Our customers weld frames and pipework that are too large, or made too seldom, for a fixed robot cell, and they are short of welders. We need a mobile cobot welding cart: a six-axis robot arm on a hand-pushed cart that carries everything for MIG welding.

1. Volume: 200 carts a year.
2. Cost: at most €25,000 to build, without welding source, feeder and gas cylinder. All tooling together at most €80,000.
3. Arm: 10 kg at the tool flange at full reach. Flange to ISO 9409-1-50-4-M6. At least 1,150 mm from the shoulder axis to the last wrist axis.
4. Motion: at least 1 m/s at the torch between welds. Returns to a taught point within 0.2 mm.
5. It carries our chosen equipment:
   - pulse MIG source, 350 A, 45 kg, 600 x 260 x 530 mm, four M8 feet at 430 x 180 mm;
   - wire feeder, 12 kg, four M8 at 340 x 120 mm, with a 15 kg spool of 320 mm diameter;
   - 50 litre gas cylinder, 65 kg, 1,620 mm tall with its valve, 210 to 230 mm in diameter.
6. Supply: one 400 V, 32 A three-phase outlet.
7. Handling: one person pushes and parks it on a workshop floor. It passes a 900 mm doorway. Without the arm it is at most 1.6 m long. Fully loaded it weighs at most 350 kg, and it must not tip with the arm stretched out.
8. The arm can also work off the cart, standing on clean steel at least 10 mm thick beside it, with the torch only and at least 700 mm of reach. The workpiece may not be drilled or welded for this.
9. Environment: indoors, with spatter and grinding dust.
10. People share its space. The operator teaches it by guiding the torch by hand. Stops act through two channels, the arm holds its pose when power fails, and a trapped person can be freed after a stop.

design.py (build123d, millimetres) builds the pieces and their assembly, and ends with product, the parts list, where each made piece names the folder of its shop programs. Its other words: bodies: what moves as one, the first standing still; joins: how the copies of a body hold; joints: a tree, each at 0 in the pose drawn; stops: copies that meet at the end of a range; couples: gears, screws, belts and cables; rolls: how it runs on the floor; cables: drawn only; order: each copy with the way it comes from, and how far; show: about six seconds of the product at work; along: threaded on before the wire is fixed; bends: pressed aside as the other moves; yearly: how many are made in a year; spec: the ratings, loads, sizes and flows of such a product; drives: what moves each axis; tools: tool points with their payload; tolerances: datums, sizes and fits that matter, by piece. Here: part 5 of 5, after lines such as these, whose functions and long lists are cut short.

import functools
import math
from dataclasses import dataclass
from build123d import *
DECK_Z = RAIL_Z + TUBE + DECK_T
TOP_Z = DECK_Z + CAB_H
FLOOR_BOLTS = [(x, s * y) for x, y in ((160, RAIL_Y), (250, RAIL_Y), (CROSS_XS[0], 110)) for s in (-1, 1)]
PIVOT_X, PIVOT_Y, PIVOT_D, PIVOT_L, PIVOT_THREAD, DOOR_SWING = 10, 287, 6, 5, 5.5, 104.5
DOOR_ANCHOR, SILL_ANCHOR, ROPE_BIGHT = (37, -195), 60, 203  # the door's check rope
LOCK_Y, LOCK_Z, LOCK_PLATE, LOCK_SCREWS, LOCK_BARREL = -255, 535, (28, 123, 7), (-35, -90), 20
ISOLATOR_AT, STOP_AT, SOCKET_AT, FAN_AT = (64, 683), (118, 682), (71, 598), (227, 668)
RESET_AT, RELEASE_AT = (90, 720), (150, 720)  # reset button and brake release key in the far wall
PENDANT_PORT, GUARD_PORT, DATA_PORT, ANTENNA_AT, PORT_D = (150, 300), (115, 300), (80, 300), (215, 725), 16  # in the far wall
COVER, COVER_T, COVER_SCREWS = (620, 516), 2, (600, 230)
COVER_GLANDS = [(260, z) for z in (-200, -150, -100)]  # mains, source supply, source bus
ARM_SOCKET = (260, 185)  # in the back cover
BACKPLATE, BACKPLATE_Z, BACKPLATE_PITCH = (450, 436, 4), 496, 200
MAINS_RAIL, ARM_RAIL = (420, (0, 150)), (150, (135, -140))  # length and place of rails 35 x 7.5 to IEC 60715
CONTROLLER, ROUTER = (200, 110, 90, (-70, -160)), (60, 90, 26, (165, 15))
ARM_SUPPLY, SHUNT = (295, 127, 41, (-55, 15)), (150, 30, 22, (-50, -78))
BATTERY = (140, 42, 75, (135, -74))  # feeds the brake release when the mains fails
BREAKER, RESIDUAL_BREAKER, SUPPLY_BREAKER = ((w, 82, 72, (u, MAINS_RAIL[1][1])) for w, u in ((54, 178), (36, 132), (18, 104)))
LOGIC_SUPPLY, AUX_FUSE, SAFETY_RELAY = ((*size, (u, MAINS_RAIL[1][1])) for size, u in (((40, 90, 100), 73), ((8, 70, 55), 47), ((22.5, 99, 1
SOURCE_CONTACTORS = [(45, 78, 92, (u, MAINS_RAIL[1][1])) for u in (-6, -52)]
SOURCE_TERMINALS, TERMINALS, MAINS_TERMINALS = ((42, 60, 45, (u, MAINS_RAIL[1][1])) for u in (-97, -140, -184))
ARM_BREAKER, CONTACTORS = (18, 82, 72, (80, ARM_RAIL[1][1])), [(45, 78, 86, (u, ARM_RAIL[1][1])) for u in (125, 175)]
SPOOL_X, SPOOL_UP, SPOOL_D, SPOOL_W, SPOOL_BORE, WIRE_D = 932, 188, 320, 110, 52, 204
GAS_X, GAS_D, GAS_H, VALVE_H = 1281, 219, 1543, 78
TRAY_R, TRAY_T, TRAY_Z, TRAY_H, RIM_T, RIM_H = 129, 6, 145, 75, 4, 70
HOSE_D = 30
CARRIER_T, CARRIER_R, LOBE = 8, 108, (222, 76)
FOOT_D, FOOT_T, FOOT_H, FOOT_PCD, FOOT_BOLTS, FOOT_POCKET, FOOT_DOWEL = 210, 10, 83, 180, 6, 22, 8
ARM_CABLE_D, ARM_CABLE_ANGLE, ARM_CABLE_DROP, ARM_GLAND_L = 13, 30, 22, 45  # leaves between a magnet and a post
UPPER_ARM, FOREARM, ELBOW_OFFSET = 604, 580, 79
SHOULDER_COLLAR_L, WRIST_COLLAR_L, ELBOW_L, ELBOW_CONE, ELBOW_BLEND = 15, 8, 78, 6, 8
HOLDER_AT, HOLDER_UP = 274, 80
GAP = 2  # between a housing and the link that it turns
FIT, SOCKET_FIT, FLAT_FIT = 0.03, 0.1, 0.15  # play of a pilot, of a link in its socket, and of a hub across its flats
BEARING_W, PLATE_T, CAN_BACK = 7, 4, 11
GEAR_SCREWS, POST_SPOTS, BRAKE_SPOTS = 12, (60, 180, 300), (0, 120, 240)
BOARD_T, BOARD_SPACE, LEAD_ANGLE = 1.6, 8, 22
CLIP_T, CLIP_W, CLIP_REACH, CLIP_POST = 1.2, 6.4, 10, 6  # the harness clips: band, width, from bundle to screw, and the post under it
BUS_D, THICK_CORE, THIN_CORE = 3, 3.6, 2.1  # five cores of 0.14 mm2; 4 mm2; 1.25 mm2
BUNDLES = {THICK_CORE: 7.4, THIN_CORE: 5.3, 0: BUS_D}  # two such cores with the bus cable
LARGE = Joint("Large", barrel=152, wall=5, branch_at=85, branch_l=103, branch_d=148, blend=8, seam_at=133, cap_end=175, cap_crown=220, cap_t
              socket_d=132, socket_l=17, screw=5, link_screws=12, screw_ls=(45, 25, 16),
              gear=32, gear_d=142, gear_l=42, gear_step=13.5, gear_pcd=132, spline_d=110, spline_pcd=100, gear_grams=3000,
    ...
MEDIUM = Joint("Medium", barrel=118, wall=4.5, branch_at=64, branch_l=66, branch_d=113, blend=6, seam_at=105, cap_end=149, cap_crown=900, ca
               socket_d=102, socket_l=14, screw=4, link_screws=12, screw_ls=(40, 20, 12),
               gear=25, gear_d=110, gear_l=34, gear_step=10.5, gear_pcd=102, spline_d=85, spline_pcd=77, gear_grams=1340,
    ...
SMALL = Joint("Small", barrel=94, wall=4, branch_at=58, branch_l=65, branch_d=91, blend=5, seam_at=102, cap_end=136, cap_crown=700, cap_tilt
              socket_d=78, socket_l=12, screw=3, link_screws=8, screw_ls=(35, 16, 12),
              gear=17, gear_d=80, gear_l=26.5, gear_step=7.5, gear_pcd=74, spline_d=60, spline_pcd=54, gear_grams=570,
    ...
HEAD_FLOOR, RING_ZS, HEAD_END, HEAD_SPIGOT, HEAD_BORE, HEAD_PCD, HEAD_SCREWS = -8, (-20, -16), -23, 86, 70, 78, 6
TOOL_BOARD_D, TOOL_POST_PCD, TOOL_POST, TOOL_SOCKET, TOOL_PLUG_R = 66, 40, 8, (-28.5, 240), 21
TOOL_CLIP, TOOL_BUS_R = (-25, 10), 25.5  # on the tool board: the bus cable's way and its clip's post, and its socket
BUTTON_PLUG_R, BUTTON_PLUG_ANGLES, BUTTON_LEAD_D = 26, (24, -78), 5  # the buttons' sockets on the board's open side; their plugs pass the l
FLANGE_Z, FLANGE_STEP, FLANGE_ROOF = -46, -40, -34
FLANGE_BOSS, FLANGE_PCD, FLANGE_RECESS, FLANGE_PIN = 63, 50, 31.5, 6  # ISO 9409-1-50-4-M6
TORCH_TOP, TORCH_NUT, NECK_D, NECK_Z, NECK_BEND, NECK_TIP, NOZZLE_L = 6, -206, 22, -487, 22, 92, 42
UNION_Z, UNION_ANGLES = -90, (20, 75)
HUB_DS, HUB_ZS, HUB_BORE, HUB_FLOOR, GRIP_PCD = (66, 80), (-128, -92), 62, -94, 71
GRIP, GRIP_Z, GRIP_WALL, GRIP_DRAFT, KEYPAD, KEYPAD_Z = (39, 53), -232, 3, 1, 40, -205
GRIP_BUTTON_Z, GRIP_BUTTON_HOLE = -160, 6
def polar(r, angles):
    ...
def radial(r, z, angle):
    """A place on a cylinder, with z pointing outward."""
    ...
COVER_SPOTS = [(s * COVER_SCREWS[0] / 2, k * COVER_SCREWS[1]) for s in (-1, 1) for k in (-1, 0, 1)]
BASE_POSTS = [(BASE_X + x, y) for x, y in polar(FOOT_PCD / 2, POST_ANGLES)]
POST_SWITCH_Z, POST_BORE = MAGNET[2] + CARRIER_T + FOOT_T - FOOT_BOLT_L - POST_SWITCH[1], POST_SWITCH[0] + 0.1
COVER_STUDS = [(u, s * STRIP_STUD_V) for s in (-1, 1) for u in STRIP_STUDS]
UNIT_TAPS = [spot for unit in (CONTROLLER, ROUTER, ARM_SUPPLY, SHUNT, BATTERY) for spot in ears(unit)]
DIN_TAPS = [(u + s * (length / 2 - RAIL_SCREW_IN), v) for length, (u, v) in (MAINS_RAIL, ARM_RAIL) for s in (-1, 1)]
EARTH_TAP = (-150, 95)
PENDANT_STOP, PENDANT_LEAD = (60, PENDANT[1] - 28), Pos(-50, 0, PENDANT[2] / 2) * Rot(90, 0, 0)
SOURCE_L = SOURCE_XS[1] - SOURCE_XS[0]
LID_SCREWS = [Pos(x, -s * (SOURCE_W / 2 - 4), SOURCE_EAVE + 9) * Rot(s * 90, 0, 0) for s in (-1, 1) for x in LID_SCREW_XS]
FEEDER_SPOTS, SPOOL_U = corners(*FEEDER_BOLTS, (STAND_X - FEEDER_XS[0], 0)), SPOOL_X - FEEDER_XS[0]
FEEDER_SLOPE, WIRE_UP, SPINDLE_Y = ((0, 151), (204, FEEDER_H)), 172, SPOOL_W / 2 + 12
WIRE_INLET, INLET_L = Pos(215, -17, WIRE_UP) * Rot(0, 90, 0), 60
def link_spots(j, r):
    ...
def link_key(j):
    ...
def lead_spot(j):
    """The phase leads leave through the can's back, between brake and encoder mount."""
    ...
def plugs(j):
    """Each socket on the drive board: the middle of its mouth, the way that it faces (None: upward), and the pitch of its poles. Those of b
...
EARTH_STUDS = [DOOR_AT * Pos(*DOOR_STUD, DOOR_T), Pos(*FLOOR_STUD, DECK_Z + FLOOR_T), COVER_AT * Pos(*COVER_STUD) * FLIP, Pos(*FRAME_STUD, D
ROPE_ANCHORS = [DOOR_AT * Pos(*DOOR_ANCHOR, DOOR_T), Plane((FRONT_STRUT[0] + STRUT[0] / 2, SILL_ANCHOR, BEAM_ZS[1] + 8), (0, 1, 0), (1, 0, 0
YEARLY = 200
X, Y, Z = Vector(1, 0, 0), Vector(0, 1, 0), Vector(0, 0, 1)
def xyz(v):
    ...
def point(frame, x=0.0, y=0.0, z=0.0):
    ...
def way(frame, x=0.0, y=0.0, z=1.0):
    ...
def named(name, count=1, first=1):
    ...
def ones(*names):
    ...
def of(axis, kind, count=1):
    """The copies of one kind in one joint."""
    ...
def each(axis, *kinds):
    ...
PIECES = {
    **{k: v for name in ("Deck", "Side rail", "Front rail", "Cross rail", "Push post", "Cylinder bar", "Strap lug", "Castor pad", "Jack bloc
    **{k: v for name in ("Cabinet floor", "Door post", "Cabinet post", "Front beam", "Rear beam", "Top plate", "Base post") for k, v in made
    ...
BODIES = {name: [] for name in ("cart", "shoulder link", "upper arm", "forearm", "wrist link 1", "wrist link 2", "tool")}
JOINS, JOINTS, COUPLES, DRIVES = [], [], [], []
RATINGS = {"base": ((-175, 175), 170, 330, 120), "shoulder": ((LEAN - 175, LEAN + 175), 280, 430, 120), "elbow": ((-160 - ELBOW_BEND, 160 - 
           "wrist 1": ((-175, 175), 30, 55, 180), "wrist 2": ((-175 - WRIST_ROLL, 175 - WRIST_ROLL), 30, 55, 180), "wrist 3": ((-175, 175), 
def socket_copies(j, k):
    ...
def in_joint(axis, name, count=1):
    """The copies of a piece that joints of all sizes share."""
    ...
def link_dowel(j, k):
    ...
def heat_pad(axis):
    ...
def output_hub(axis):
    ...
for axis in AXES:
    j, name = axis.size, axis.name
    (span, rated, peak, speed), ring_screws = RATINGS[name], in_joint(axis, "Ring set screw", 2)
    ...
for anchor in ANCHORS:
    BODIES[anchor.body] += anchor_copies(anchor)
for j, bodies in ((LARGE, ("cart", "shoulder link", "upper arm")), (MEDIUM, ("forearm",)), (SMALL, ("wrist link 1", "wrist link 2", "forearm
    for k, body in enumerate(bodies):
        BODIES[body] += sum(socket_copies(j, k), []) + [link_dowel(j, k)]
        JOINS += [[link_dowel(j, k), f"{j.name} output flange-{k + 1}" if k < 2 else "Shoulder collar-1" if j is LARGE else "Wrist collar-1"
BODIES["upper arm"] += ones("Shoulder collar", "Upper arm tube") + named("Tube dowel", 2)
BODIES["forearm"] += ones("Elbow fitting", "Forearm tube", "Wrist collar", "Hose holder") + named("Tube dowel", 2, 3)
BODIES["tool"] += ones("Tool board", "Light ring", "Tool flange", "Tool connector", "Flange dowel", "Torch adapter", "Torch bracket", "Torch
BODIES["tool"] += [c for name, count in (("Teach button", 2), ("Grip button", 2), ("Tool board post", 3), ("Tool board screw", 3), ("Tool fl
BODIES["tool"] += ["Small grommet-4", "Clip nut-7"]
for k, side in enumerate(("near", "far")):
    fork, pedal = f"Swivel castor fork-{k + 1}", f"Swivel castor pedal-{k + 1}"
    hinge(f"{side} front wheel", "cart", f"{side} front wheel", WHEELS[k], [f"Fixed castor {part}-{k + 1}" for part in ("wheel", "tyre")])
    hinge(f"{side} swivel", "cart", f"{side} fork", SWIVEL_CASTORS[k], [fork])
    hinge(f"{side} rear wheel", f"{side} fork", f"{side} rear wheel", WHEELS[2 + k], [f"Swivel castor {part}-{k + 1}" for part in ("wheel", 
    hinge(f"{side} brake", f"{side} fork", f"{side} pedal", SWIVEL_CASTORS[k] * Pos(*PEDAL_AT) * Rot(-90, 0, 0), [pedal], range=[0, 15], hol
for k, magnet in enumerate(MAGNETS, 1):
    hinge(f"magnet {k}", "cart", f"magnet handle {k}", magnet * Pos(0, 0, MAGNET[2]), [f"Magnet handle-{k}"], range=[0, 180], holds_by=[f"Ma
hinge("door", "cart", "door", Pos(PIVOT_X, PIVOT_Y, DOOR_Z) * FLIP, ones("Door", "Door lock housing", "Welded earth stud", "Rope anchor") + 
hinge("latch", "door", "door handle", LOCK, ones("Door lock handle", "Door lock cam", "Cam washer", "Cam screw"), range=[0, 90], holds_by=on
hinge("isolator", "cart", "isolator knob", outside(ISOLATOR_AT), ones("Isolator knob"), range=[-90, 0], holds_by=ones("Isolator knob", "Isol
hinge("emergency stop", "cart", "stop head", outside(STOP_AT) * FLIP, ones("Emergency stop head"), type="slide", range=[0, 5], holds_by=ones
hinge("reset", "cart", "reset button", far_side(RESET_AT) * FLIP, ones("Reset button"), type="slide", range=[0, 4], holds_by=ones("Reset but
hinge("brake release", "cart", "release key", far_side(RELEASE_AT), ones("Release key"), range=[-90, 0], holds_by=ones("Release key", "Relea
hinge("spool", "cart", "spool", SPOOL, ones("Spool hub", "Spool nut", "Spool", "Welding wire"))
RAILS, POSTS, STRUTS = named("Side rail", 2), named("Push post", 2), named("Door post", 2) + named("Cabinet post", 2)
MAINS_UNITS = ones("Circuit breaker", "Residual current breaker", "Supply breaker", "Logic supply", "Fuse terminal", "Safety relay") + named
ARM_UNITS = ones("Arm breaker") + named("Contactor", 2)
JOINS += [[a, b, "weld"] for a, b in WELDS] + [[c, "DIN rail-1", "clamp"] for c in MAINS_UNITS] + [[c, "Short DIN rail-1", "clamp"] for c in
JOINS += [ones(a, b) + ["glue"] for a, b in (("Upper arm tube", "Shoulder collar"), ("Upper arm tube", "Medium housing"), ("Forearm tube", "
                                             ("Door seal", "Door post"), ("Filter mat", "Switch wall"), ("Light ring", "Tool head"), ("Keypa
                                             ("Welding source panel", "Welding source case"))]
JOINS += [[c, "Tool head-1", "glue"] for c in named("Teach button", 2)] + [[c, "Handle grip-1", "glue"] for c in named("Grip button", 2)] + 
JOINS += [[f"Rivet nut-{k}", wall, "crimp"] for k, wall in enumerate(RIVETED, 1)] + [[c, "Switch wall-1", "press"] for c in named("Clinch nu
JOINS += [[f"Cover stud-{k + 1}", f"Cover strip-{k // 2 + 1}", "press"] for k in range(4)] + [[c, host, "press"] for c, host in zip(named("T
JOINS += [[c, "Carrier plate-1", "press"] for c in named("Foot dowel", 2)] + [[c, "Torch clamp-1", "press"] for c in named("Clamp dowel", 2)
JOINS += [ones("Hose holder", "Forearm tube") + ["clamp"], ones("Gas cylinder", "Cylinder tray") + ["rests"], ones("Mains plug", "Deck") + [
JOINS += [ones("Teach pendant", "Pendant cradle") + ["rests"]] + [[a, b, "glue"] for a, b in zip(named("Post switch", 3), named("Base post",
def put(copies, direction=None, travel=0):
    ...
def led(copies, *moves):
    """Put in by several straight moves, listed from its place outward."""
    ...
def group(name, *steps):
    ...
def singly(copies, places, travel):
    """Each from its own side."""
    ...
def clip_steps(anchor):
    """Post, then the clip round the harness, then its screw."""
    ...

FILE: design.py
def joint_steps(axis):
    """One joint, built aside and left open: the drive from the front, brake, electronics and harness from behind. The elbow is built into the finished upper arm."""
    j, name, back, front = axis.size, axis.name, way(axis.case), way(axis.case, z=-1)
    inner, outer, far = of(axis, "bearing inner ring", 2), of(axis, "bearing outer ring", 2), j.cap_end + 30
    screws, side, (post, *clip) = in_joint(axis, "Ring set screw", 2), way(axis.case, -1, 0, 0), clip_steps(BOARD_ANCHORS[axis])
    dowel = [] if axis.out is TOOL else [put(link_dowel(j, axis.index), way(axis.out * link_key(j)), 15)]
    steps = [group(f"{name} stator", put(of(axis, "motor can")), put(of(axis, "lead bush"), back, 15), put(of(axis, "stator"), front, 70)),
             group(f"{name} bearing", put(of(axis, "bearing plate")), put([inner[0], outer[0]], back, 20), put(of(axis, "bearing retainer"), back, 20), put(of(axis, "retainer screw", 3), back, 20)),
             group(f"{name} rotor", put(of(axis, "rotor shaft")), put(of(axis, "rotor"), front, 100), put([inner[1], outer[1]], back, 50), put(f"@{name} bearing", front, 70), put(of(axis, "snap ring"), front, 70)),
             group(f"{name} output", put(output_hub(axis)), *dowel, put(of(axis, "lip seal"), back, 15), put(of(axis, "cable tube"), back, 25)),
             group(f"{name} reader", put(of(axis, "encoder mount")), put(of(axis, "encoder reader"), front, 45), put(of(axis, "reader screw", 2), front, 45)),
             group(f"{name} board", put(of(axis, "drive board")), post, put(in_joint(axis, "Clip nut"), front, 15))]
    return steps + [group(
        name, put("@upper arm" if j is MEDIUM else of(axis, "housing")), put(in_joint(axis, "Can dowel"), front, 70), put(f"@{name} stator", front, far), put(of(axis, "wave spring"), front, far), put(f"@{name} rotor", front, far),
        put(each(axis, "flexspline", "crossed roller ring", "circular spline", "wave generator"), front, 70), put(of(axis, "gear screw", GEAR_SCREWS), front, 80),
        put(of(axis, "gap ring"), front, 20), put(of(axis, "gap foam"), front, 20), put(f"@{name} output", front, far), put(of(axis, "output screw", j.link_screws), front, 50),
        put(each(axis, "brake", "brake disc"), back, 90), put(of(axis, "brake screw", 3), back, 90),
        put(of(axis, "motor encoder ring"), back, 70), put(screws[0], side, 60), put(of(axis, "ring shim"), back, 70), put(of(axis, "output encoder ring"), back, 70), put(screws[1], side, 70),
        put(each(axis, "tube bearing inner ring", "tube bearing outer ring"), back, 60), put(f"@{name} reader", back, 90), put(of(axis, "mount screw", 3), back, 90),
        put(of(axis, "board post", 3) + heat_pad(axis), back, 70), put(f"@{name} board", back, 60), put(of(axis, "cap post", 3), back, 60),
        put(of(axis, "grommet"), back, 40), *clip, *(clip_steps(OUTPUT_ANCHORS[axis]) if axis in AXES[1:-1] else []))]


def closing_steps(axis):
    """Once the harness is threaded, plugged in and tested."""
    back = way(axis.case)
    return [put(of(axis, "cap gasket"), back, 90), put(of(axis, "cap"), back, 90), put(of(axis, "cap screw", 3), back, 40), put(in_joint(axis, "Screw cover", 3), back, 20)]


def socket_steps_of(j, k):
    """The ring of screws of one socket, and the band over them."""
    screws, band = socket_copies(j, k)
    return singly(screws, [SOCKETS[j][k] * spot for spot in link_spots(j, 0)], 25) + [{"put": band, "in_place": "opened"}]


ORDER = [
    put("Deck-1"), put(RAILS, -Z, 60), put(named("Cross rail", 3), -Z, 60), put(named("Sleeve", 6), -Z, 60), put("Front rail-1", -X, 60), put("Push post-1", -Y, 60), put("Push post-2", Y, 60),
    put(ones("Cylinder bar", "Push bar"), X, 60), put(named("Castor pad", 4) + named("Jack block", 2), -Z, 30), put(ones("Cylinder tray") + named("Cylinder saddle", 2) + named("Strap lug", 4), X, 60), put("Tray rim-1", Z, 90), put("Feeder stand-1", Z, 50), put("Welded earth stud-4", Z, 20),

    group("switch wall", put("Switch wall-1"), put(named("Clinch nut", 4), Y, 70)), *[group(f"strip {k + 1}", put(f"Cover strip-{k + 1}"), put(named("Cover stud", 2, 2 * k + 1), -X, 20)) for k in (0, 1)],
    group("cabinet", put("Cabinet floor-1"), put("Welded earth stud-2", Z, 20), put(STRUTS, Z, 30), put("Front beam-2", -X, 60), put("Rope anchor-2", X, 20), put(ones("Front beam", "Rear beam"), Z, 60), put("Top plate-1", Z, 30),
          put(named("Base post", 3), Z, 20), put("@switch wall", -Y, 80), put("Far wall-1", Y, 80), put("@strip 1", X, 30), put("@strip 2", X, 100)),
    put("@cabinet", Z, 50), put(named("Cabinet bolt", len(FLOOR_BOLTS)), -Z, 70),
    *[led(named("Cabinet nut", len(FLOOR_BOLTS))[k::2], 60 * Z, 60 * s * Y, -400 * X) for k, s in enumerate((1, -1))], put(named("Tube plug", 2), Z, 30),
    *singly(named("Rivet nut", len(RIVET_NUTS)), RIVET_NUTS, 15),
    *[put([f"Fixed castor {part}-{k}" for part in ("fork", "wheel", "tyre")], -Z, 30) for k in (1, 2)],
    *[put([f"Swivel castor {part}-{k}" for part in ("plate", "fork", "pedal", "wheel", "tyre")], -Z, 30) for k in (1, 2)],
    *[led(named("Castor screw", 16)[k::2], -25 * Z, 30 * s * Y, -200 * Z) for k, s in enumerate((-1, 1))],
    put(named("Jack foot", 2), -Z, 70),
    put(named("Grab handle", 2), Z, 30), *[led(named("Handle screw", 2, k), -90 * Z, 60 * s * Y, -400 * X) for k, s in ((1, 1), (3, -1))],
    put(named("Eye bolt", 2), Z, 20),
    put(ones("Isolator plate", "Isolator knob"), -Y, 30), led("Isolator contacts-1", 60 * Y, -300 * X),
    put(ones("Emergency stop bezel", "Emergency stop head"), -Y, 30), led("Emergency stop contacts-1", 120 * Y, -300 * X),
    put(ones("Reset bezel", "Reset button"), Y, 30), put(ones("Release bezel", "Release key"), Y, 30), *[led(c, -60 * Y, -80 * Z, -300 * X) for c in ones("Reset contacts", "Release contacts")],
    put(ones("Pendant connector", "Safety connector", "Data connector", "Antenna", "Pendant cradle"), Y, 30), led(named("Connector nut", 3) + named("Cradle screw", 4), -90 * Y, -400 * X), led("Connector nut-4", -90 * Y, -80 * Z, -400 * X),
    put(ones("Mains socket", "Filter fan"), -Y, 60), put(named("Socket screw", 4), -Y, 20), led(named("Fan screw", 4), 100 * Y, -40 * Z, -400 * X), put("Filter mat-1", Y, 30), put("Door seal-1", -X, 40),
    group("electrics", put("Mounting plate-1"), put(ones("Robot controller", "Router", "Arm supply", "Shunt regulator", "Release battery", "DIN rail", "Short DIN rail"), -X, 130), put(named("Unit screw", len(UNIT_TAPS + DIN_TAPS)) + ones("Earth stud"), -X, 130),
          *[put(unit, Y, BACKPLATE[0]) for unit in MAINS_UNITS], *[put(unit, -Y, ARM_RAIL[0] + 30) for unit in ARM_UNITS]),
    put("@electrics", -X, 320), put(named("Plate screw", 4), -X, 300),
    group("door", put("Door-1"), put(ones("Welded earth stud", "Rope anchor"), X, 20), put(ones("Door lock housing", "Door lock handle"), -X, 70), put(named("Lock screw", 2), X, 30)),
    put("Door washer-1", -X, 40), put("@door", -X, 80), led("Door pivot-1", 15 * Z, -45 * Y, 40 * Z, 400 * X), led("Door pivot-2", -70 * Z, -45 * Y, 400 * X),
    *[led(part, 15 * X, -LOCK_Y * Y, (DECK_Z + 36 - LOCK_Z) * Z, 400 * X) for part in ones("Door lock cam", "Cam washer")], put("Cam screw-1", X, 20),
    group("cover", put("Back cover-1"), put("Welded earth stud-3", -X, 20), put(named("Cord gland", 2) + ones("Bus gland", "Arm connector"), X, 20), put(named("Cord gland nut", 2) + ones("Bus gland nut", "Arm connector nut"), -X, 20)),
    put("Cover gasket-1", X, 100), put("@cover", X, 100), put(named("Cover screw", len(COVER_SPOTS)) + named("Cover nut", len(COVER_STUDS)), X, 20),
    put("Side panel-1", -Y, 80), put("Side panel-2", Y, 80), put(named("Panel shim", 2), -Y, 40), put(named("Panel shim", 2, 3), Y, 40),
    *[led(f"Panel {part}-{k}", 22 * Vector(way(spot)), math.copysign(35, -spot.position.Y) * Y * (abs(way(spot)[2]) < 0.5) + Z, 900 * Z) for k, spot in enumerate(PANEL_FIXINGS, 1) for part in ("washer", "screw")],
    put(ones(*[f"Wire feeder {part}" for part in ("frame", "drive", "inlet", "panel", "knob")]), Z, 500), put(named("Feeder screw", 2), Z, 25), led(named("Equipment screw", 4, 5), -30 * Z, -300 * Y, 900 * Z),
    put(ones("Spool spindle", "Spool hub"), -Y, 60), led("Mains plug-1", -30 * X, 900 * Z),
    put(ones("Welding source case", "Welding source lid", "Welding source panel") + named("Welding source screw", len(LID_SCREWS)), Z, 900), put(named("Equipment screw", 4), -Z, 250), put(named("Eye bolt", 2, 3), Z, 20), put("Work clamp-1", Z, 900),
    led(ones("Spool", "Welding wire"), -125 * Y, 500 * Z), led("Spool nut-1", -30 * Y, 500 * Z),
    group("carrier", put("Carrier plate-1"), put(named("Foot dowel", 2), Z, 20), put("Cable gland-1", -Z, 20), put(named("Switch magnet", 3), -Z, 20), put(named("Magnet screw", 12), Z, 25), put(named("Magnet handle", 3), Z, 50),
          put("Foot-1", Z, 60), put(named("Foot bolt", FOOT_BOLTS)[::2], Z, 100), put(named("Foot nut", 3), -Z, 80)),
    put(named("Post switch", 3), Z, 60), put("@carrier", Z, 100), put(named("Foot bolt", FOOT_BOLTS)[1::2], Z, 100),
    # Each link is bonded from bare pieces in a jig that sets its two ends parallel, is reamed and pinned there, and is washed
    group("upper arm", put("Shoulder collar-1"), put(link_dowel(LARGE, 2), way(SHOULDER_COLLAR * link_key(LARGE)), 15), put("Upper arm tube-1", way(SHOULDER_COLLAR), 60), put("Medium housing-1", way(SHOULDER_COLLAR), 60),
          put(named("Tube dowel", 2), way(LINK_PINS[0]), 15)),
    group("forearm", put("Elbow fitting-1"), put("Forearm tube-1", way(FOREARM_AXIS), 60), put("Hose holder-1", way(FOREARM_AXIS), FOREARM - HOLDER_AT), put("Wrist collar-1", way(FOREARM_AXIS), 60),
          put(link_dowel(SMALL, 2), way(WRIST_COLLAR * link_key(SMALL)), 15), put(named("Tube dowel", 2, 3), way(LINK_PINS[2]), 15)),
    *[step for axis in AXES for step in joint_steps(axis)],
    put("@base", Z, 40), *socket_steps_of(LARGE, 0), put("@shoulder", way(J2_OUT), 40), *socket_steps_of(LARGE, 1), put("@elbow", way(SHOULDER_COLLAR), 40), *socket_steps_of(LARGE, 2),
    put("@forearm", way(J3_OUT, z=-1), 40), *socket_steps_of(MEDIUM, 0), put("@wrist 1", way(FOREARM_AXIS), 30), *socket_steps_of(SMALL, 2),
    put("@wrist 2", way(J4_OUT, z=-1), 30), *socket_steps_of(SMALL, 0), put("@wrist 3", way(J5_OUT, z=-1), 30), *socket_steps_of(SMALL, 1),
    *singly(named("Teach button", 2), [TOOL * spot for spot in BUTTON_SPOTS], 10), put("Light ring-1", DOWNWARD := way(TOOL, z=-1), 20),
    group("tool board", put("Tool board-1"), clip_steps(TOOL_ANCHOR)[0], put("Clip nut-7", way(TOOL), 15)),
    put(named("Tool board post", 3), DOWNWARD, 30), put("@tool board", DOWNWARD, 30), put(named("Tool board screw", 3), DOWNWARD, 30), put("Small grommet-4", DOWNWARD, 30), *clip_steps(TOOL_ANCHOR)[1:],
    group("tool flange", put("Tool flange-1"), put("Tool connector-1", way(TOOL * radial(0, *TOOL_SOCKET)), 20)), put("@tool flange", DOWNWARD, 30), put(named("Tool flange screw", HEAD_SCREWS), DOWNWARD, 40),
    *[step for axis in AXES for step in closing_steps(axis)],
    group("torch mount", put("Torch clamp-1"), put("Torch dowel-1", way(TOOL * TORCH_KEY), 15), put(named("Clamp dowel", 2), way(TOOL, 0, 1, 0), 40), put("Torch bracket-1", way(TOOL, 0, 1, 0), 50), put(named("Bracket screw", 2, 3), way(TOOL, 0, 1, 0), 30),
          put("Torch adapter-1", way(TOOL), 30), put(named("Bracket screw", 2), DOWNWARD, 40), put("Flange dowel-1", way(TOOL), 20)),
    put("@torch mount", DOWNWARD, 30), put("Handle hub-1", DOWNWARD, 30), put(named("Tool screw", 4), DOWNWARD, 100),
    put("Handle grip-1", DOWNWARD, 30), put(named("Grip screw", 4), DOWNWARD, 20), put("Keypad-1", way(TOOL, 1, 0, 0), 20), *singly(named("Grip button", 2), [TOOL * spot for spot in GRIP_BUTTONS], 15),
    put("Torch body-1", way(TOOL), 90), put("Torch nut-1", DOWNWARD, 50), put(ones("Torch neck", "Gas nozzle"), DOWNWARD, 60), put("Torch set screw-1", way(TOOL, 0, 1, 0), 15),
    led("Gas cylinder-1", (RIM_H + 10) * Z, 400 * X), *[led([f"Cylinder strap-{k + 1}", f"Strap buckle-{k + 1}", *named("Strap plate", 2, 2 * k + 1)], 10 * X, GAS_H * Z) for k in (0, 1)], *singly(named("Strap bolt", 4), STRAP_PLATES, 30),
    put("Gas regulator-1", way(REGULATOR), 30), led(ones("Teach pendant", "Pendant stop"), 95 * Z, 100 * Y),
]

#
# Rail     Source                                                       Feeds
# 400 V    mains plug, mains terminals, isolator, breaker 32 A           terminal row; from it two source contactors in series, source terminals, welding source
# N, earth mains plug, mains terminals, unswitched                       terminal row; from it the 230 V breakers, the studs on mounting plate, door, cabinet floor, back cover and frame, and the source
# 230 V    one phase, supply breaker 16 A                                both supplies, 10 A together
# 230 V    another phase, residual current breaker 10 A                  socket outlet
# 48 V     arm supply, 42 A, breaker 30 A, two contactors in series      shunt regulator; arm connector, 5 m arm cable, base, shoulder and elbow boards in turn, by 4 mm2 and plugs for 30 A (60 for seconds)
# 48 V     fuse 10 A on the elbow's board                                the three wrist boards in turn, by 1.25 mm2 and plugs for 10 A
# 24 V     logic supply, 5 A                                             controller with pendant and post switches, router, safety relay and contactor coils, fan
# 24 V     fuse 2 A, by the safety relay's delayed contact or the key    two cores of the bus cable: the tool board behind its own 0.5 A fuse, and each drive board's logic and brake while the 48 V is off
# 24 V     that fuse, backed up by a battery, 1 Ah                      the release key's contact, with or without mains
# 12 V     step-down converter on each board, 1 A                        gate drivers, tool connector; from it 3.3 V for controller chip, CAN and encoder
# welding  source, 350 A                                                 feeder, torch hose, torch; back by the work lead
#
# Each motor hangs on the three half bridges of its joint's drive board (large 21 A, medium 15 A, small 6 A, half as much again for seconds) by three phase wires; each brake
# on that board's low-side switch by a twin lead, pulsed down to 24 V, and it falls in without power; each encoder on its SPI port by a ribbon. The controller holds
# the six drives together to 1400 W, and to the supply's 2000 W for seconds. The boards share one CAN bus with it; the buttons and the keypad reach that through the tool board.
# The large and medium bridges lose up to 6 W, through the heat pad into encoder mount, motor can and housing.
# Both stop channels run from the safety relay through the cabinet's stop, the pendant's stop, the safety connector (a remote stop, guard or scanner, or else its bridging plug),
# the release key's opening contacts and the controller's safety output, which opens at a drive or encoder fault, over a limit of speed or reach, and in teaching without the enabling switch.
# The relay drops the source contactors at once, which stops arc, wire and gas, and tells the controller, which ramps the arm down; 0.5 s later it drops the arm's contactors
# and 24 V, and the brakes fall in. It pulls in again only by the reset button, through the mirror contacts of all four.
# The release key springs back, and turning it is itself a stop. While it is held it gives the arm 24 V alone, and each key of the keypad lifts one brake, with that motor's phases
# shorted so that the joint sinks slowly. The three post switches go to the controller's safety inputs. The fan runs with the 24 V.
# Gas goes from the regulator by its hose to the feeder's valve, then with the wire through the torch hose
# The harness is of finely stranded cores that wind round each other as a joint turns, between a clip at each end. The large plugs pass the 18 bores; through the 8 bores go crimped contacts,
# which then click into their housings. Mains cord, arm cable and work lead are 5 m long, the pendant's cable 8 m

BLACK, GREY, RED, BLUE, YELLOW, EARTH = "black rubber", "grey plastic", "#b3261e plastic", "#2456b3 plastic", "yellow plastic", "#9db82c plastic"
PHASES = ("#6b4226 plastic", BLACK, GREY)
CORD_D, MAINS_D, BEND = 16.5, 4.5, 3.3  # rubber cord 5 x 4 mm2; one core of 6 mm2; radius of bends, in diameters


def stops(body, frame, *points):
    return [(body, Vector(point(frame, *p))) for p in points]


def on_cart(*points):
    return stops("cart", Location(), *points)


def cable(d, finish, *parts):
    """Straight runs from stop to stop, joined by bends."""
    route = sum(parts, [])
    runs = [b - a for (_, a), (_, b) in zip(route, route[1:])]
    wanted = [0, *(BEND * d * math.tan(math.radians(a.get_angle(b) / 2)) for a, b in zip(runs, runs[1:])), 0]
    room = [min(1, 0.98 * run.length / (a + b or 1)) for run, a, b in zip(runs, wanted, wanted[1:])]
    through = [[route[0][0], xyz(route[0][1]), xyz(runs[0].normalized())]]
    for k, ((body, corner), before, after) in enumerate(zip(route[1:], runs, runs[1:])):
        reach = wanted[k + 1] * min(room[k:k + 2])
        through += [[body, xyz(corner + s * reach * run.normalized()), xyz(run.normalized())] for s, run in ((-1, before), (1, after))]
    return {"d": d, "finish": finish, "through": through + [[route[-1][0], xyz(route[-1][1]), xyz(runs[-1].normalized())]]}


def hose(d, finish, *parts):
    """A free curve through its stops; the outer two only give its ends their direction."""
    route = sum(parts, [])
    return {"d": d, "finish": finish, "through": [[body, xyz(p), xyz(((p - a).normalized() + (b - p).normalized()).normalized())] for (_, a), (body, p), (_, b) in zip(route, route[1:], route[2:])]}


def lane_r(j):
    """Where leads pass between the encoder mount and the housing's wall."""
    return j.mount_d / 2 + 4


def in_lane(j, y, z):
    return math.sqrt(lane_r(j) ** 2 - y ** 2), y, z


def from_socket(j, name, pole):
    """A lead's end in its socket on the drive board, and for an upright socket the point over it from which the lead arches away."""
    (x, y), facing, pitch = plugs(j)[name]
    x, y = (x + pole * pitch, y) if name == "shaft power" and j is SMALL else (x, y + pole * pitch)
    return [(x, y, j.top_z + z) for z in (((4,) if pitch else (2.2,)) if facing is not None else (9, 23) if pitch else (3, 13.2))]


def trunk(kind, pole, finish):
    """One core of the harness from the foot to the last joint, and the bus on to the tool board."""
    def size(axis):
        return SHAFT_CORES[axis] if pole else BUS_D

    def lay(axis):
        """Its place in the bundle as that comes up to the board: the power cores side by side, the bus cable inside their bend."""
        core = SHAFT_CORES[axis]
        if not pole:
            return (BUNDLES[core] - BUS_D) / 2, 0
        return -math.sqrt((BUNDLES[core] - core) ** 2 - core ** 2) / 2, math.copysign(core / 2, pole * plugs(axis.size)["shaft power"][2])

    def clipped(axis, anchor, run):
        """Round the bend and through a clip, to so far from the joint's axis."""
        u, v, _ = point(anchor.frame.inverse() * BOARD_ANCHORS[axis].frame, *lay(axis))
        return stops(anchor.body, anchor.frame, (u, v, anchor.height - u), (run, v, anchor.height - u))

    def shaft(axis):
        """From the hollow shaft to the drive board: down into an upright socket, or round into one that lies."""
        j, (end, *over) = axis.size, from_socket(axis.size, f"shaft {kind}", pole)
        run = -end[1] if over else j.clip_r + CLIP_W / 2 + (BEND + (lay(axis)[1] < 0)) * size(axis)
        return clipped(axis, BOARD_ANCHORS[axis], run) + stops(axis.case_body, axis.case, *([] if over else [(-run, *end[1:])]), end)

    def joint(axis):
        return clipped(axis, OUTPUT_ANCHORS[axis], axis.size.clip_r + CLIP_W)[::-1] + shaft(axis)

    def branch(axis, *down):
        """From the drive board into the lane, and down that to each height."""
        ends = from_socket(axis.size, f"branch {kind}", pole)
        return stops(axis.case_body, axis.case, *ends, in_lane(axis.size, *ends[-1][1:]), *[in_lane(axis.size, 10 * pole, z) for z in down])

    j1, j2, j3, j4, j5, j6 = AXES
    gland = stops("cart", BOARD_ANCHORS[j1].frame, (*lay(j1), -LARGE.top_z - GAP - FOOT_H - CARRIER_T))
    spans = [(j1, gland + shaft(j1)), (j2, branch(j1) + joint(j2)), (j2, branch(j2, LARGE.branch_at) + branch(j3, MEDIUM.branch_at)[::-1]),
             (j3, branch(j4, SMALL.branch_at) + stops("forearm", J3_OUT, (ELBOW_L - 20, 10 * pole, -ELBOW_OFFSET)) + joint(j3)),
             (j4, branch(j5, SMALL.track_z) + joint(j4)), (j5, branch(j6, SMALL.track_z) + joint(j5))]
    if not pole:
        spans += [(j6, stops("tool", TOOL_ANCHOR.frame, (TOOL_BUS_R, 0, 3)) + clipped(j6, TOOL_ANCHOR, TOOL_BUS_R)[::-1] + shaft(j6))]
    return [cable(size(axis), finish, span) for axis, span in spans]


def button_lead(spot, angle, side, finish):
    """Through the head's wall, past the tool board's rim, and over into its socket."""
    rim, arch = Rot(0, 0, angle) * Pos((TOOL_BOARD_D + 1.1) / 2, -side), BOARD_T + 9
    return cable(0.9, finish, stops("tool", TOOL * spot, (0, side, -BUTTON_DEPTH), (0, side, (HEAD_BORE - SMALL.barrel) / 2 - 1.5)),
                 stops("tool", TOOL_BOARD * rim, (0, 0, -4.5), (0, 0, arch)), stops("tool", TOOL_BOARD * Rot(0, 0, angle), (BUTTON_PLUG_R, -side, arch), (BUTTON_PLUG_R, -side, BOARD_T + 3)))


def joint_leads(axis):
    j, body, port, leads = axis.size, axis.case_body, plugs(axis.size), []
    for pole, spot, colour in zip((-1, 0, 1), polar(0.65 * j.lead_d, (-120, 0, 120)), PHASES):
        ends = from_socket(j, "motor", pole)
        lane = [in_lane(j, ends[0][1], z) for z in (j.reader_z - 5, ends[-1][2])]
        leads.append(cable(j.lead_d, colour, stops(body, axis.case * lead_spot(j), (*spot, -CAN_BACK - 2), (*spot, 6)), stops(body, axis.case, *lane, *ends[::-1])))
    under = j.board_z - 2.2
    for d, colour, name, r, z in ((1.6, RED, "brake", j.brake_d / 2, j.back_z + 5), (1, GREY, "encoder", j.skirt_d / 2, j.reader_z + BOARD_T / 2)):
        x, y = port[name][0]
        leads.append(cable(d, colour, stops(body, axis.case, (r, 0, z), (lane_r(j) - 2.5, y, z), (lane_r(j) - 2.5, y, under), (x, y, under))))
    return leads


def screw_terminal(unit, row, along=0):
    """On the upper (1) or lower (-1) shoulder of a unit on a rail."""
    return unit[3][0] + along, unit[3][1] + row * 0.375 * unit[1], 0.7 * unit[2]


def pole_of(unit, row, k):
    """One of five: the three phases, then neutral and earth, or a contactor's mirror contact and coil."""
    return screw_terminal(unit, row, (2 - k) * unit[0] / 5)


def socket_on(unit, along, up=0):
    return unit[3][0] + along, unit[3][1] + up, unit[2]


def from_unit(port, lane):
    """Out of a terminal, to a lane so far in front of the mounting plate."""
    return stops("cart", BACKPLATE_AT, port, (*port[:2], lane))


def wired(d, finish, a, b, lane):
    return cable(d, finish, from_unit(a, lane), from_unit(b, lane)[::-1])


def to_wall(d, finish, port, back):
    """To the back of a switch or socket in a side wall."""
    return cable(d, finish, from_unit(port, BACKPLATE_AT.position.X - back.position.X), stops("cart", back, (0, 0, 0)))


def port_back(spot, u=0, v=0):
    return far_side(spot) * Pos(u, v, -10)


def wall_to_wall(d, finish, a, b):
    return cable(d, finish, stops("cart", a, (0, 0, 0), (0, 0, -40)), stops("cart", b, (0, 0, -40), (0, 0, 0)))


def through_cover(spot, inside, beyond):
    return stops("cart", COVER_AT, (*spot, -inside), (*spot, beyond))


def to_arm(d, finish, port, lane, u, v):
    """To the back of the arm connector."""
    return cable(d, finish, from_unit(port, lane), through_cover((ARM_SOCKET[0] + u, ARM_SOCKET[1] + v), lane + COVER_AT.position.X - BACKPLATE_AT.position.X, COVER_T - 10))


EARTH_STUD, SOCKET_Z, NEUTRAL, PE, COIL = (EARTH_TAP[0], EARTH_TAP[1] + 11, 2.5), 90, 3, 4, 4
CHECK_ROPE = cable(2, "bright steel", stops("door", ROPE_ANCHORS[0], (0, 12, 2.5), (0, 12, 30)), on_cart((ROPE_BIGHT, 10, 280), (ROPE_BIGHT, SILL_ANCHOR, 280)), stops("cart", ROPE_ANCHORS[1], (0, 14, 2)))
TORCH_HOSE = hose(HOSE_D, BLACK, stops("cart", FEEDER, (60, -17, WIRE_UP), (10, -17, WIRE_UP)), on_cart((455, 134, 790), (392, 108, 840), (376, 75, 930)),
                  stops("shoulder link", Location(), (392, 60, 1070)), stops("upper arm", Location(), (520, 60, 1330), (612, 45, 1520)), stops("forearm", Location(), (570, -10, 1612), (478, -48, 1659), (373, -50, 1696)),
                  stops("forearm", HOLDER, (HOLDER_UP, 0, 0)), stops("forearm", Location(), (146, -50, 1789), (21, -55, 1890)), stops("wrist link 2", Location(), (-90, -110, 1958), (-215, -180, 1953)),
                  stops("tool", TORCH, (-22, 0, 105), (0, 0, TORCH_TOP), (-18, 0, -100)))
CABLES = [
    # 400 V
    cable(CORD_D, BLACK, stops("cart", PLUG, (0, 0, 0), (0, 15, -70)), through_cover(COVER_GLANDS[0], 230, 100)[::-1], from_unit(screw_terminal(MAINS_TERMINALS, -1), 202)[::-1]),
    to_wall(11, BLACK, pole_of(MAINS_TERMINALS, 1, 1), outside(ISOLATOR_AT) * Pos(-6, 14, -70)), to_wall(11, BLACK, screw_terminal(BREAKER, 1), outside(ISOLATOR_AT) * Pos(6, -12, -70)),
    wired(11, BLACK, screw_terminal(BREAKER, -1), pole_of(TERMINALS, -1, 1), 185),
    *[wired(MAINS_D, colour, pole_of(a, row, k), pole_of(b, row, k), lane + 6 * k) for k, colour in enumerate(PHASES)
      for a, b, row, lane in ((TERMINALS, SOURCE_CONTACTORS[0], 1, 115), (*SOURCE_CONTACTORS, -1, 96), (SOURCE_CONTACTORS[1], SOURCE_TERMINALS, 1, 96))],
    cable(CORD_D, BLACK, from_unit(screw_terminal(SOURCE_TERMINALS, -1), 160), through_cover(COVER_GLANDS[1], 188, 203), stops("cart", SOURCE, (35, 172, 115), (660, 172, 115), (660, 50, 115), (SOURCE_L, 50, 115))),
    # Neutral and earth
    wired(MAINS_D, BLUE, pole_of(MAINS_TERMINALS, 1, NEUTRAL), pole_of(TERMINALS, 1, NEUTRAL), 56), wired(MAINS_D, EARTH, pole_of(MAINS_TERMINALS, 1, PE), pole_of(TERMINALS, 1, PE), 62),
    wired(MAINS_D, EARTH, pole_of(TERMINALS, 1, PE), pole_of(SOURCE_TERMINALS, 1, PE), 68), wired(4, EARTH, pole_of(TERMINALS, -1, PE), EARTH_STUD, 75),
    cable(3.5, EARTH, from_unit(EARTH_STUD, 215), on_cart((70, 215, 480)), stops("door", EARTH_STUDS[0], (0, 50, 20), (0, 12, 2.5))),
    *[cable(4, EARTH, from_unit(pole_of(unit, -1, PE), BACKPLATE_AT.position.X - stud.position.X), stops("cart", stud, (0, 11, 2.5))) for unit, stud in ((TERMINALS, EARTH_STUDS[1]), (MAINS_TERMINALS, EARTH_STUDS[3]))],
    cable(4, EARTH, from_unit(pole_of(MAINS_TERMINALS, -1, PE), 60), stops("cart", EARTH_STUDS[2], (0, 11, 88), (0, 11, 2.5))),
    # 230 V, each cable with phase, neutral and earth
    wired(7, GREY, pole_of(TERMINALS, 1, 0), screw_terminal(SUPPLY_BREAKER, 1), 150), wired(7, GREY, pole_of(TERMINALS, 1, 1), screw_terminal(RESIDUAL_BREAKER, 1), 160),
    wired(7, GREY, screw_terminal(SUPPLY_BREAKER, -1, 4.5), socket_on(ARM_SUPPLY, 130, -30), 100), wired(5, GREY, screw_terminal(SUPPLY_BREAKER, -1, -4.5), screw_terminal(LOGIC_SUPPLY, -1, -15), 120),
    to_wall(6, GREY, screw_terminal(RESIDUAL_BREAKER, -1), outside(SOCKET_AT) * Pos(0, 0, -26)),
    # 48 V
    wired(MAINS_D, RED, socket_on(ARM_SUPPLY, 110, -50), screw_terminal(ARM_BREAKER, 1), 95), wired(MAINS_D, RED, screw_terminal(ARM_BREAKER, -1), screw_terminal(CONTACTORS[0], -1), 100),
    wired(MAINS_D, RED, *[screw_terminal(unit, 1) for unit in CONTACTORS], 100), wired(3, RED, screw_terminal(CONTACTORS[1], -1), socket_on(SHUNT, 65), 110), wired(3, BLACK, socket_on(SHUNT, -65), socket_on(ARM_SUPPLY, -110, -50), 60),
    to_arm(MAINS_D, RED, screw_terminal(CONTACTORS[1], -1), 130, -4, -3), to_arm(MAINS_D, BLACK, socket_on(ARM_SUPPLY, -130, -50), 100, 4, -3), to_arm(4.5, GREY, socket_on(CONTROLLER, -88, 44), 140, 0, 4),
    cable(ARM_CABLE_D, BLACK, stops("cart", ARM_GLAND, (ARM_GLAND_L, 0, -ARM_CABLE_DROP), (200, 0, -ARM_CABLE_DROP)), on_cart((323, 100, 690), (323, 260, 480), (440, 260, 480)), through_cover(ARM_SOCKET, -138, COVER_T + 45)),
    # 24 V and the stop circuit
    wired(4, BLACK, screw_terminal(LOGIC_SUPPLY, 1, -15), socket_on(CONTROLLER, 88, -44), 150), wired(3, BLACK, screw_terminal(LOGIC_SUPPLY, 1, 15), socket_on(ROUTER, 0, 30), 132),
    wired(3, BLACK, screw_terminal(LOGIC_SUPPLY, 1, -5), screw_terminal(SAFETY_RELAY, 1, 7.5), 122), wired(2, RED, screw_terminal(LOGIC_SUPPLY, 1, 5), screw_terminal(AUX_FUSE, 1), 110),
    cable(3, BLACK, from_unit(screw_terminal(LOGIC_SUPPLY, 1, 15), 125), on_cart((150, -255, 690)), stops("cart", outside(FAN_AT), (-38, 38, -85), (-38, 38, -44))),
    to_wall(4, YELLOW, screw_terminal(SAFETY_RELAY, 1), outside(STOP_AT) * Pos(0, 8, -48)),
    *[wall_to_wall(4, YELLOW, a, b) for a, b in ((outside(STOP_AT) * Pos(0, -8, -48), port_back(PENDANT_PORT, 0, -4)), (port_back(PENDANT_PORT, -4, 2), port_back(GUARD_PORT, 0, 3)),
                                                 (port_back(GUARD_PORT, 0, -3), far_side(RELEASE_AT) * Pos(-8, 12, -48)))],
    to_wall(4, YELLOW, socket_on(CONTROLLER, -55, 44), far_side(RELEASE_AT) * Pos(0, 12, -48)), wired(4, YELLOW, socket_on(CONTROLLER, 25, 44), screw_terminal(SAFETY_RELAY, 1), 168),
    *[cable(2.5, YELLOW, on_cart((x, y, TOP_Z + POST_SWITCH_Z), (x, y, TOP_Z - 45), (95, y, TOP_Z - 45)), from_unit(socket_on(CONTROLLER, 12 * k - 30, 44), 179)[::-1]) for k, (x, y) in enumerate(BASE_POSTS)],
    to_wall(5, GREY, socket_on(CONTROLLER, -88, -22), port_back(PENDANT_PORT, 3, 2)), to_wall(5, GREY, socket_on(CONTROLLER, -88, -44), port_back(DATA_PORT)),
    cable(3, BLACK, from_unit(socket_on(ROUTER, -18, 30), 175), on_cart((110, 200, ANTENNA_AT[1])), stops("cart", port_back(ANTENNA_AT), (0, 0, -60), (0, 0, 0))),
    cable(7, BLACK, stops("cart", CRADLE * PENDANT_LEAD, (0, 0, 30), (0, 0, 105)), stops("cart", far_side(PENDANT_PORT), (0, 60, 75), (0, 0, 75), (0, 0, 48))),
    *[to_wall(2, YELLOW, screw_terminal(SAFETY_RELAY, row, -7.5), far_side(RESET_AT) * Pos(8 * row, 0, -48)) for row in (-1, 1)],
    *[wired(4, YELLOW, screw_terminal(SAFETY_RELAY, -1, 7.5), screw_terminal(unit, 1, 15), 128 + 6 * k) for k, unit in enumerate(CONTACTORS)],  # four cores each: coil and mirror contact
    *[wired(4, YELLOW, screw_terminal(SAFETY_RELAY, -1, -7.5), pole_of(unit, -1, COIL), 128 + 6 * k) for k, unit in enumerate(SOURCE_CONTACTORS)],
    wired(3, YELLOW, screw_terminal(SAFETY_RELAY, -1), socket_on(CONTROLLER, 55, 44), 146), wired(2, RED, screw_terminal(AUX_FUSE, -1), screw_terminal(SAFETY_RELAY, -1), 120),
    wired(2, RED, screw_terminal(AUX_FUSE, -1), socket_on(BATTERY, -55), 112), wired(2, BLACK, screw_terminal(LOGIC_SUPPLY, 1, -5), socket_on(BATTERY, -65), 117),  # supply and 0 V; the unit passes the supply on to the key
    *[to_wall(2, RED, port, far_side(RELEASE_AT) * Pos(u, 0, -48)) for port, u in ((socket_on(BATTERY, -30), -8), (screw_terminal(SAFETY_RELAY, -1), 0))],
    cable(2, RED, stops("cart", far_side(RELEASE_AT), (8, 0, -48), (8, 0, -70)), through_cover(ARM_SOCKET, 90, COVER_T - 10)),
    wired(5, GREY, socket_on(CONTROLLER, 88, 0), socket_on(ROUTER, 0, -25), 115), CHECK_ROPE,
    # Welding
    cable(6, GREY, from_unit(socket_on(CONTROLLER, -85, 0), 130), through_cover(COVER_GLANDS[2], 158, 123), stops("cart", SOURCE, (-45, 0, SOCKET_Z), (-8, 0, SOCKET_Z))),
    cable(14, BLACK, stops("cart", SOURCE, (-8, -70, SOCKET_Z), (-135, -70, SOCKET_Z), (-135, -70, 330)), stops("cart", WORK_CLAMP, (0, 0, 330), (0, 0, 50))),
    cable(14, BLACK, stops("cart", SOURCE, (-8, 70, SOCKET_Z), (-120, 70, SOCKET_Z)), stops("cart", FEEDER, (-140, 25, 38), (120, 25, 38))),
    cable(8, BLACK, stops("cart", SOURCE, (4, 70, 170), (-70, 70, 170)), stops("cart", FEEDER, (-90, -25, 48), (120, -25, 48))),
    cable(8, BLACK, stops("cart", REGULATOR, (0, 0, 88), (0, 0, 120), (1086, 0, 120)), stops("cart", FEEDER, (820, 35, 16), (230, 35, 16))),
    cable(1.2, "bright steel", stops("cart", FEEDER, (SPOOL_U - 25, -17, SPOOL_UP + WIRE_D / 2 - 2)), stops("cart", FEEDER * WIRE_INLET, (0, 0, INLET_L + 5), (0, 0, -10))), TORCH_HOSE,
    cable(6, BLACK, stops("tool", TORCH * radial(0, UNION_Z, UNION_ANGLES[0]), (0, 0, 42), (0, 0, 64), (40, 0, 64), (27, 0, 27))),  # blow-out hose
    # The arm
    *trunk("power", 0.5, RED), *trunk("power", -0.5, BLACK), *trunk("bus", 0, GREY), *[lead for axis in AXES for lead in joint_leads(axis)],
    *[cable(0.9, colour, stops("tool", TOOL * spot, (0, y, -6), (0, y, -14), (GRIP_BUTTON_Z - KEYPAD_Z, y, -14)), stops("tool", TOOL * KEYPAD_AT, (0, y, 0))) for spot in GRIP_BUTTONS for y, colour in ((-1, RED), (1, BLACK))],
    *[button_lead(spot, angle, side, colour) for spot, angle in zip(BUTTON_LEADS, BUTTON_PLUG_ANGLES) for side, colour in ((-0.5, RED), (0.5, BLACK))],
    cable(2.5, GREY, stops("tool", TOOL * radial(0, *TOOL_SOCKET), (0, 0, 37), (0, 0, TOOL_PLUG_R), (-9, 0, TOOL_PLUG_R))),

    cable(4, BLACK, stops("tool", TOOL * radial(0, *TOOL_SOCKET), (0, 0, 61), (0, 0, 76)), stops("tool", TOOL * HUB_LEAD, (0, 0, 20), (0, 0, -HUB_DS[1] / 2)), stops("tool", TOOL, (0, 0, KEYPAD_Z), (GRIP[0] / 2, 0, KEYPAD_Z))),
]

SEAM = [(15, 32, -1, 28, 20, 100), (10, 34, 9, 41, 19, 104), (9, 49, -12, 22, 18, 65), (3, 60, -29, 8, 11, 34), (-6, 63, -35, 2, 2, 6),
        (-16, 58, -27, 6, -7, -21), (-25, 45, -9, 18, -16, -50), (-29, 30, 11, 32, -20, -84), (-34, 27, 2, 19, -20, -79)]


def move(angles, seconds, **more):
    return {"move": dict(zip(RATINGS, angles)), "seconds": seconds, **more}


SHOW = [move(SEAM[0], 1.2), move(SEAM[1], 0.4), *[move(angles, 0.55, steady=True) for angles in SEAM[2:-1]], move(SEAM[-1], 0.4), move((0,) * 6, 1.2)]


def pinned_face(register, inward):
    """The pin hole of an ISO 9409 face, held to the face and its register."""
    return {"general": "ISO 2768-mK", "datums": [[0, FLANGE_PCD / 2, FLANGE_Z], [0, register / 2, FLANGE_Z + 2.5]], "features": [{"at": [*FLANGE_DOWEL, FLANGE_Z + inward], "size": "H7", "position": 0.02}]}


product = {
    "name": "Mobile cobot welding cart with six-axis robot arm",
    "yearly": YEARLY,
    "pieces": PIECES,
    "bodies": BODIES,
    "joins": JOINS,
    "joints": JOINTS,
    "stops": [{"joint": "door", "at": DOOR_SWING, "between": ones("Door", "Far wall")}, {"joint": "emergency stop", "at": 5, "between": ones("Emergency stop head", "Emergency stop bezel")},
              {"joint": "reset", "at": 4, "between": ones("Reset button", "Reset bezel")}],
    "bends": [ones("Door seal", "Door")],
    "couples": COUPLES,
    "drives": DRIVES,
    "tools": [{"on": "Tool flange-1", "at": point(TOOL, z=FLANGE_Z), "payload_kg": 10}],  # torch and handle are part of it
    "rolls": {"along": [-1, 0, 0], "wheels": [[f"{side} {end} wheel", f"{kind} castor tyre-{k}"] for end, kind in (("front", "Fixed"), ("rear", "Swivel")) for k, side in ((1, "near"), (2, "far"))]},
    "cables": CABLES,
    "order": ORDER,
    "show": SHOW,
    # The mass is an estimate: arm 38, cart and cabinet 106, base 11, controls 8, source 45, feeder and wire 28, cylinder 65, torch and handle 3 kg.
    # The power is that while welding at 350 A; the arm takes about 500 W of it.
    "spec": {"grams": 304000, "volts": 400, "watts": 14000, "use": "indoor, workshop", "mates": [["Tool flange-1", "PCD 50"]]},
    "tolerances": {"Tool flange": pinned_face(FLANGE_RECESS, 3), "Torch adapter": pinned_face(FLANGE_RECESS - FIT, -3),
                   "together": [["Torch bracket", "Torch clamp"], ["Upper arm tube", "Shoulder collar"], ["Upper arm tube", "Medium housing"], ["Forearm tube", "Elbow fitting"], ["Forearm tube", "Wrist collar"]]},
}
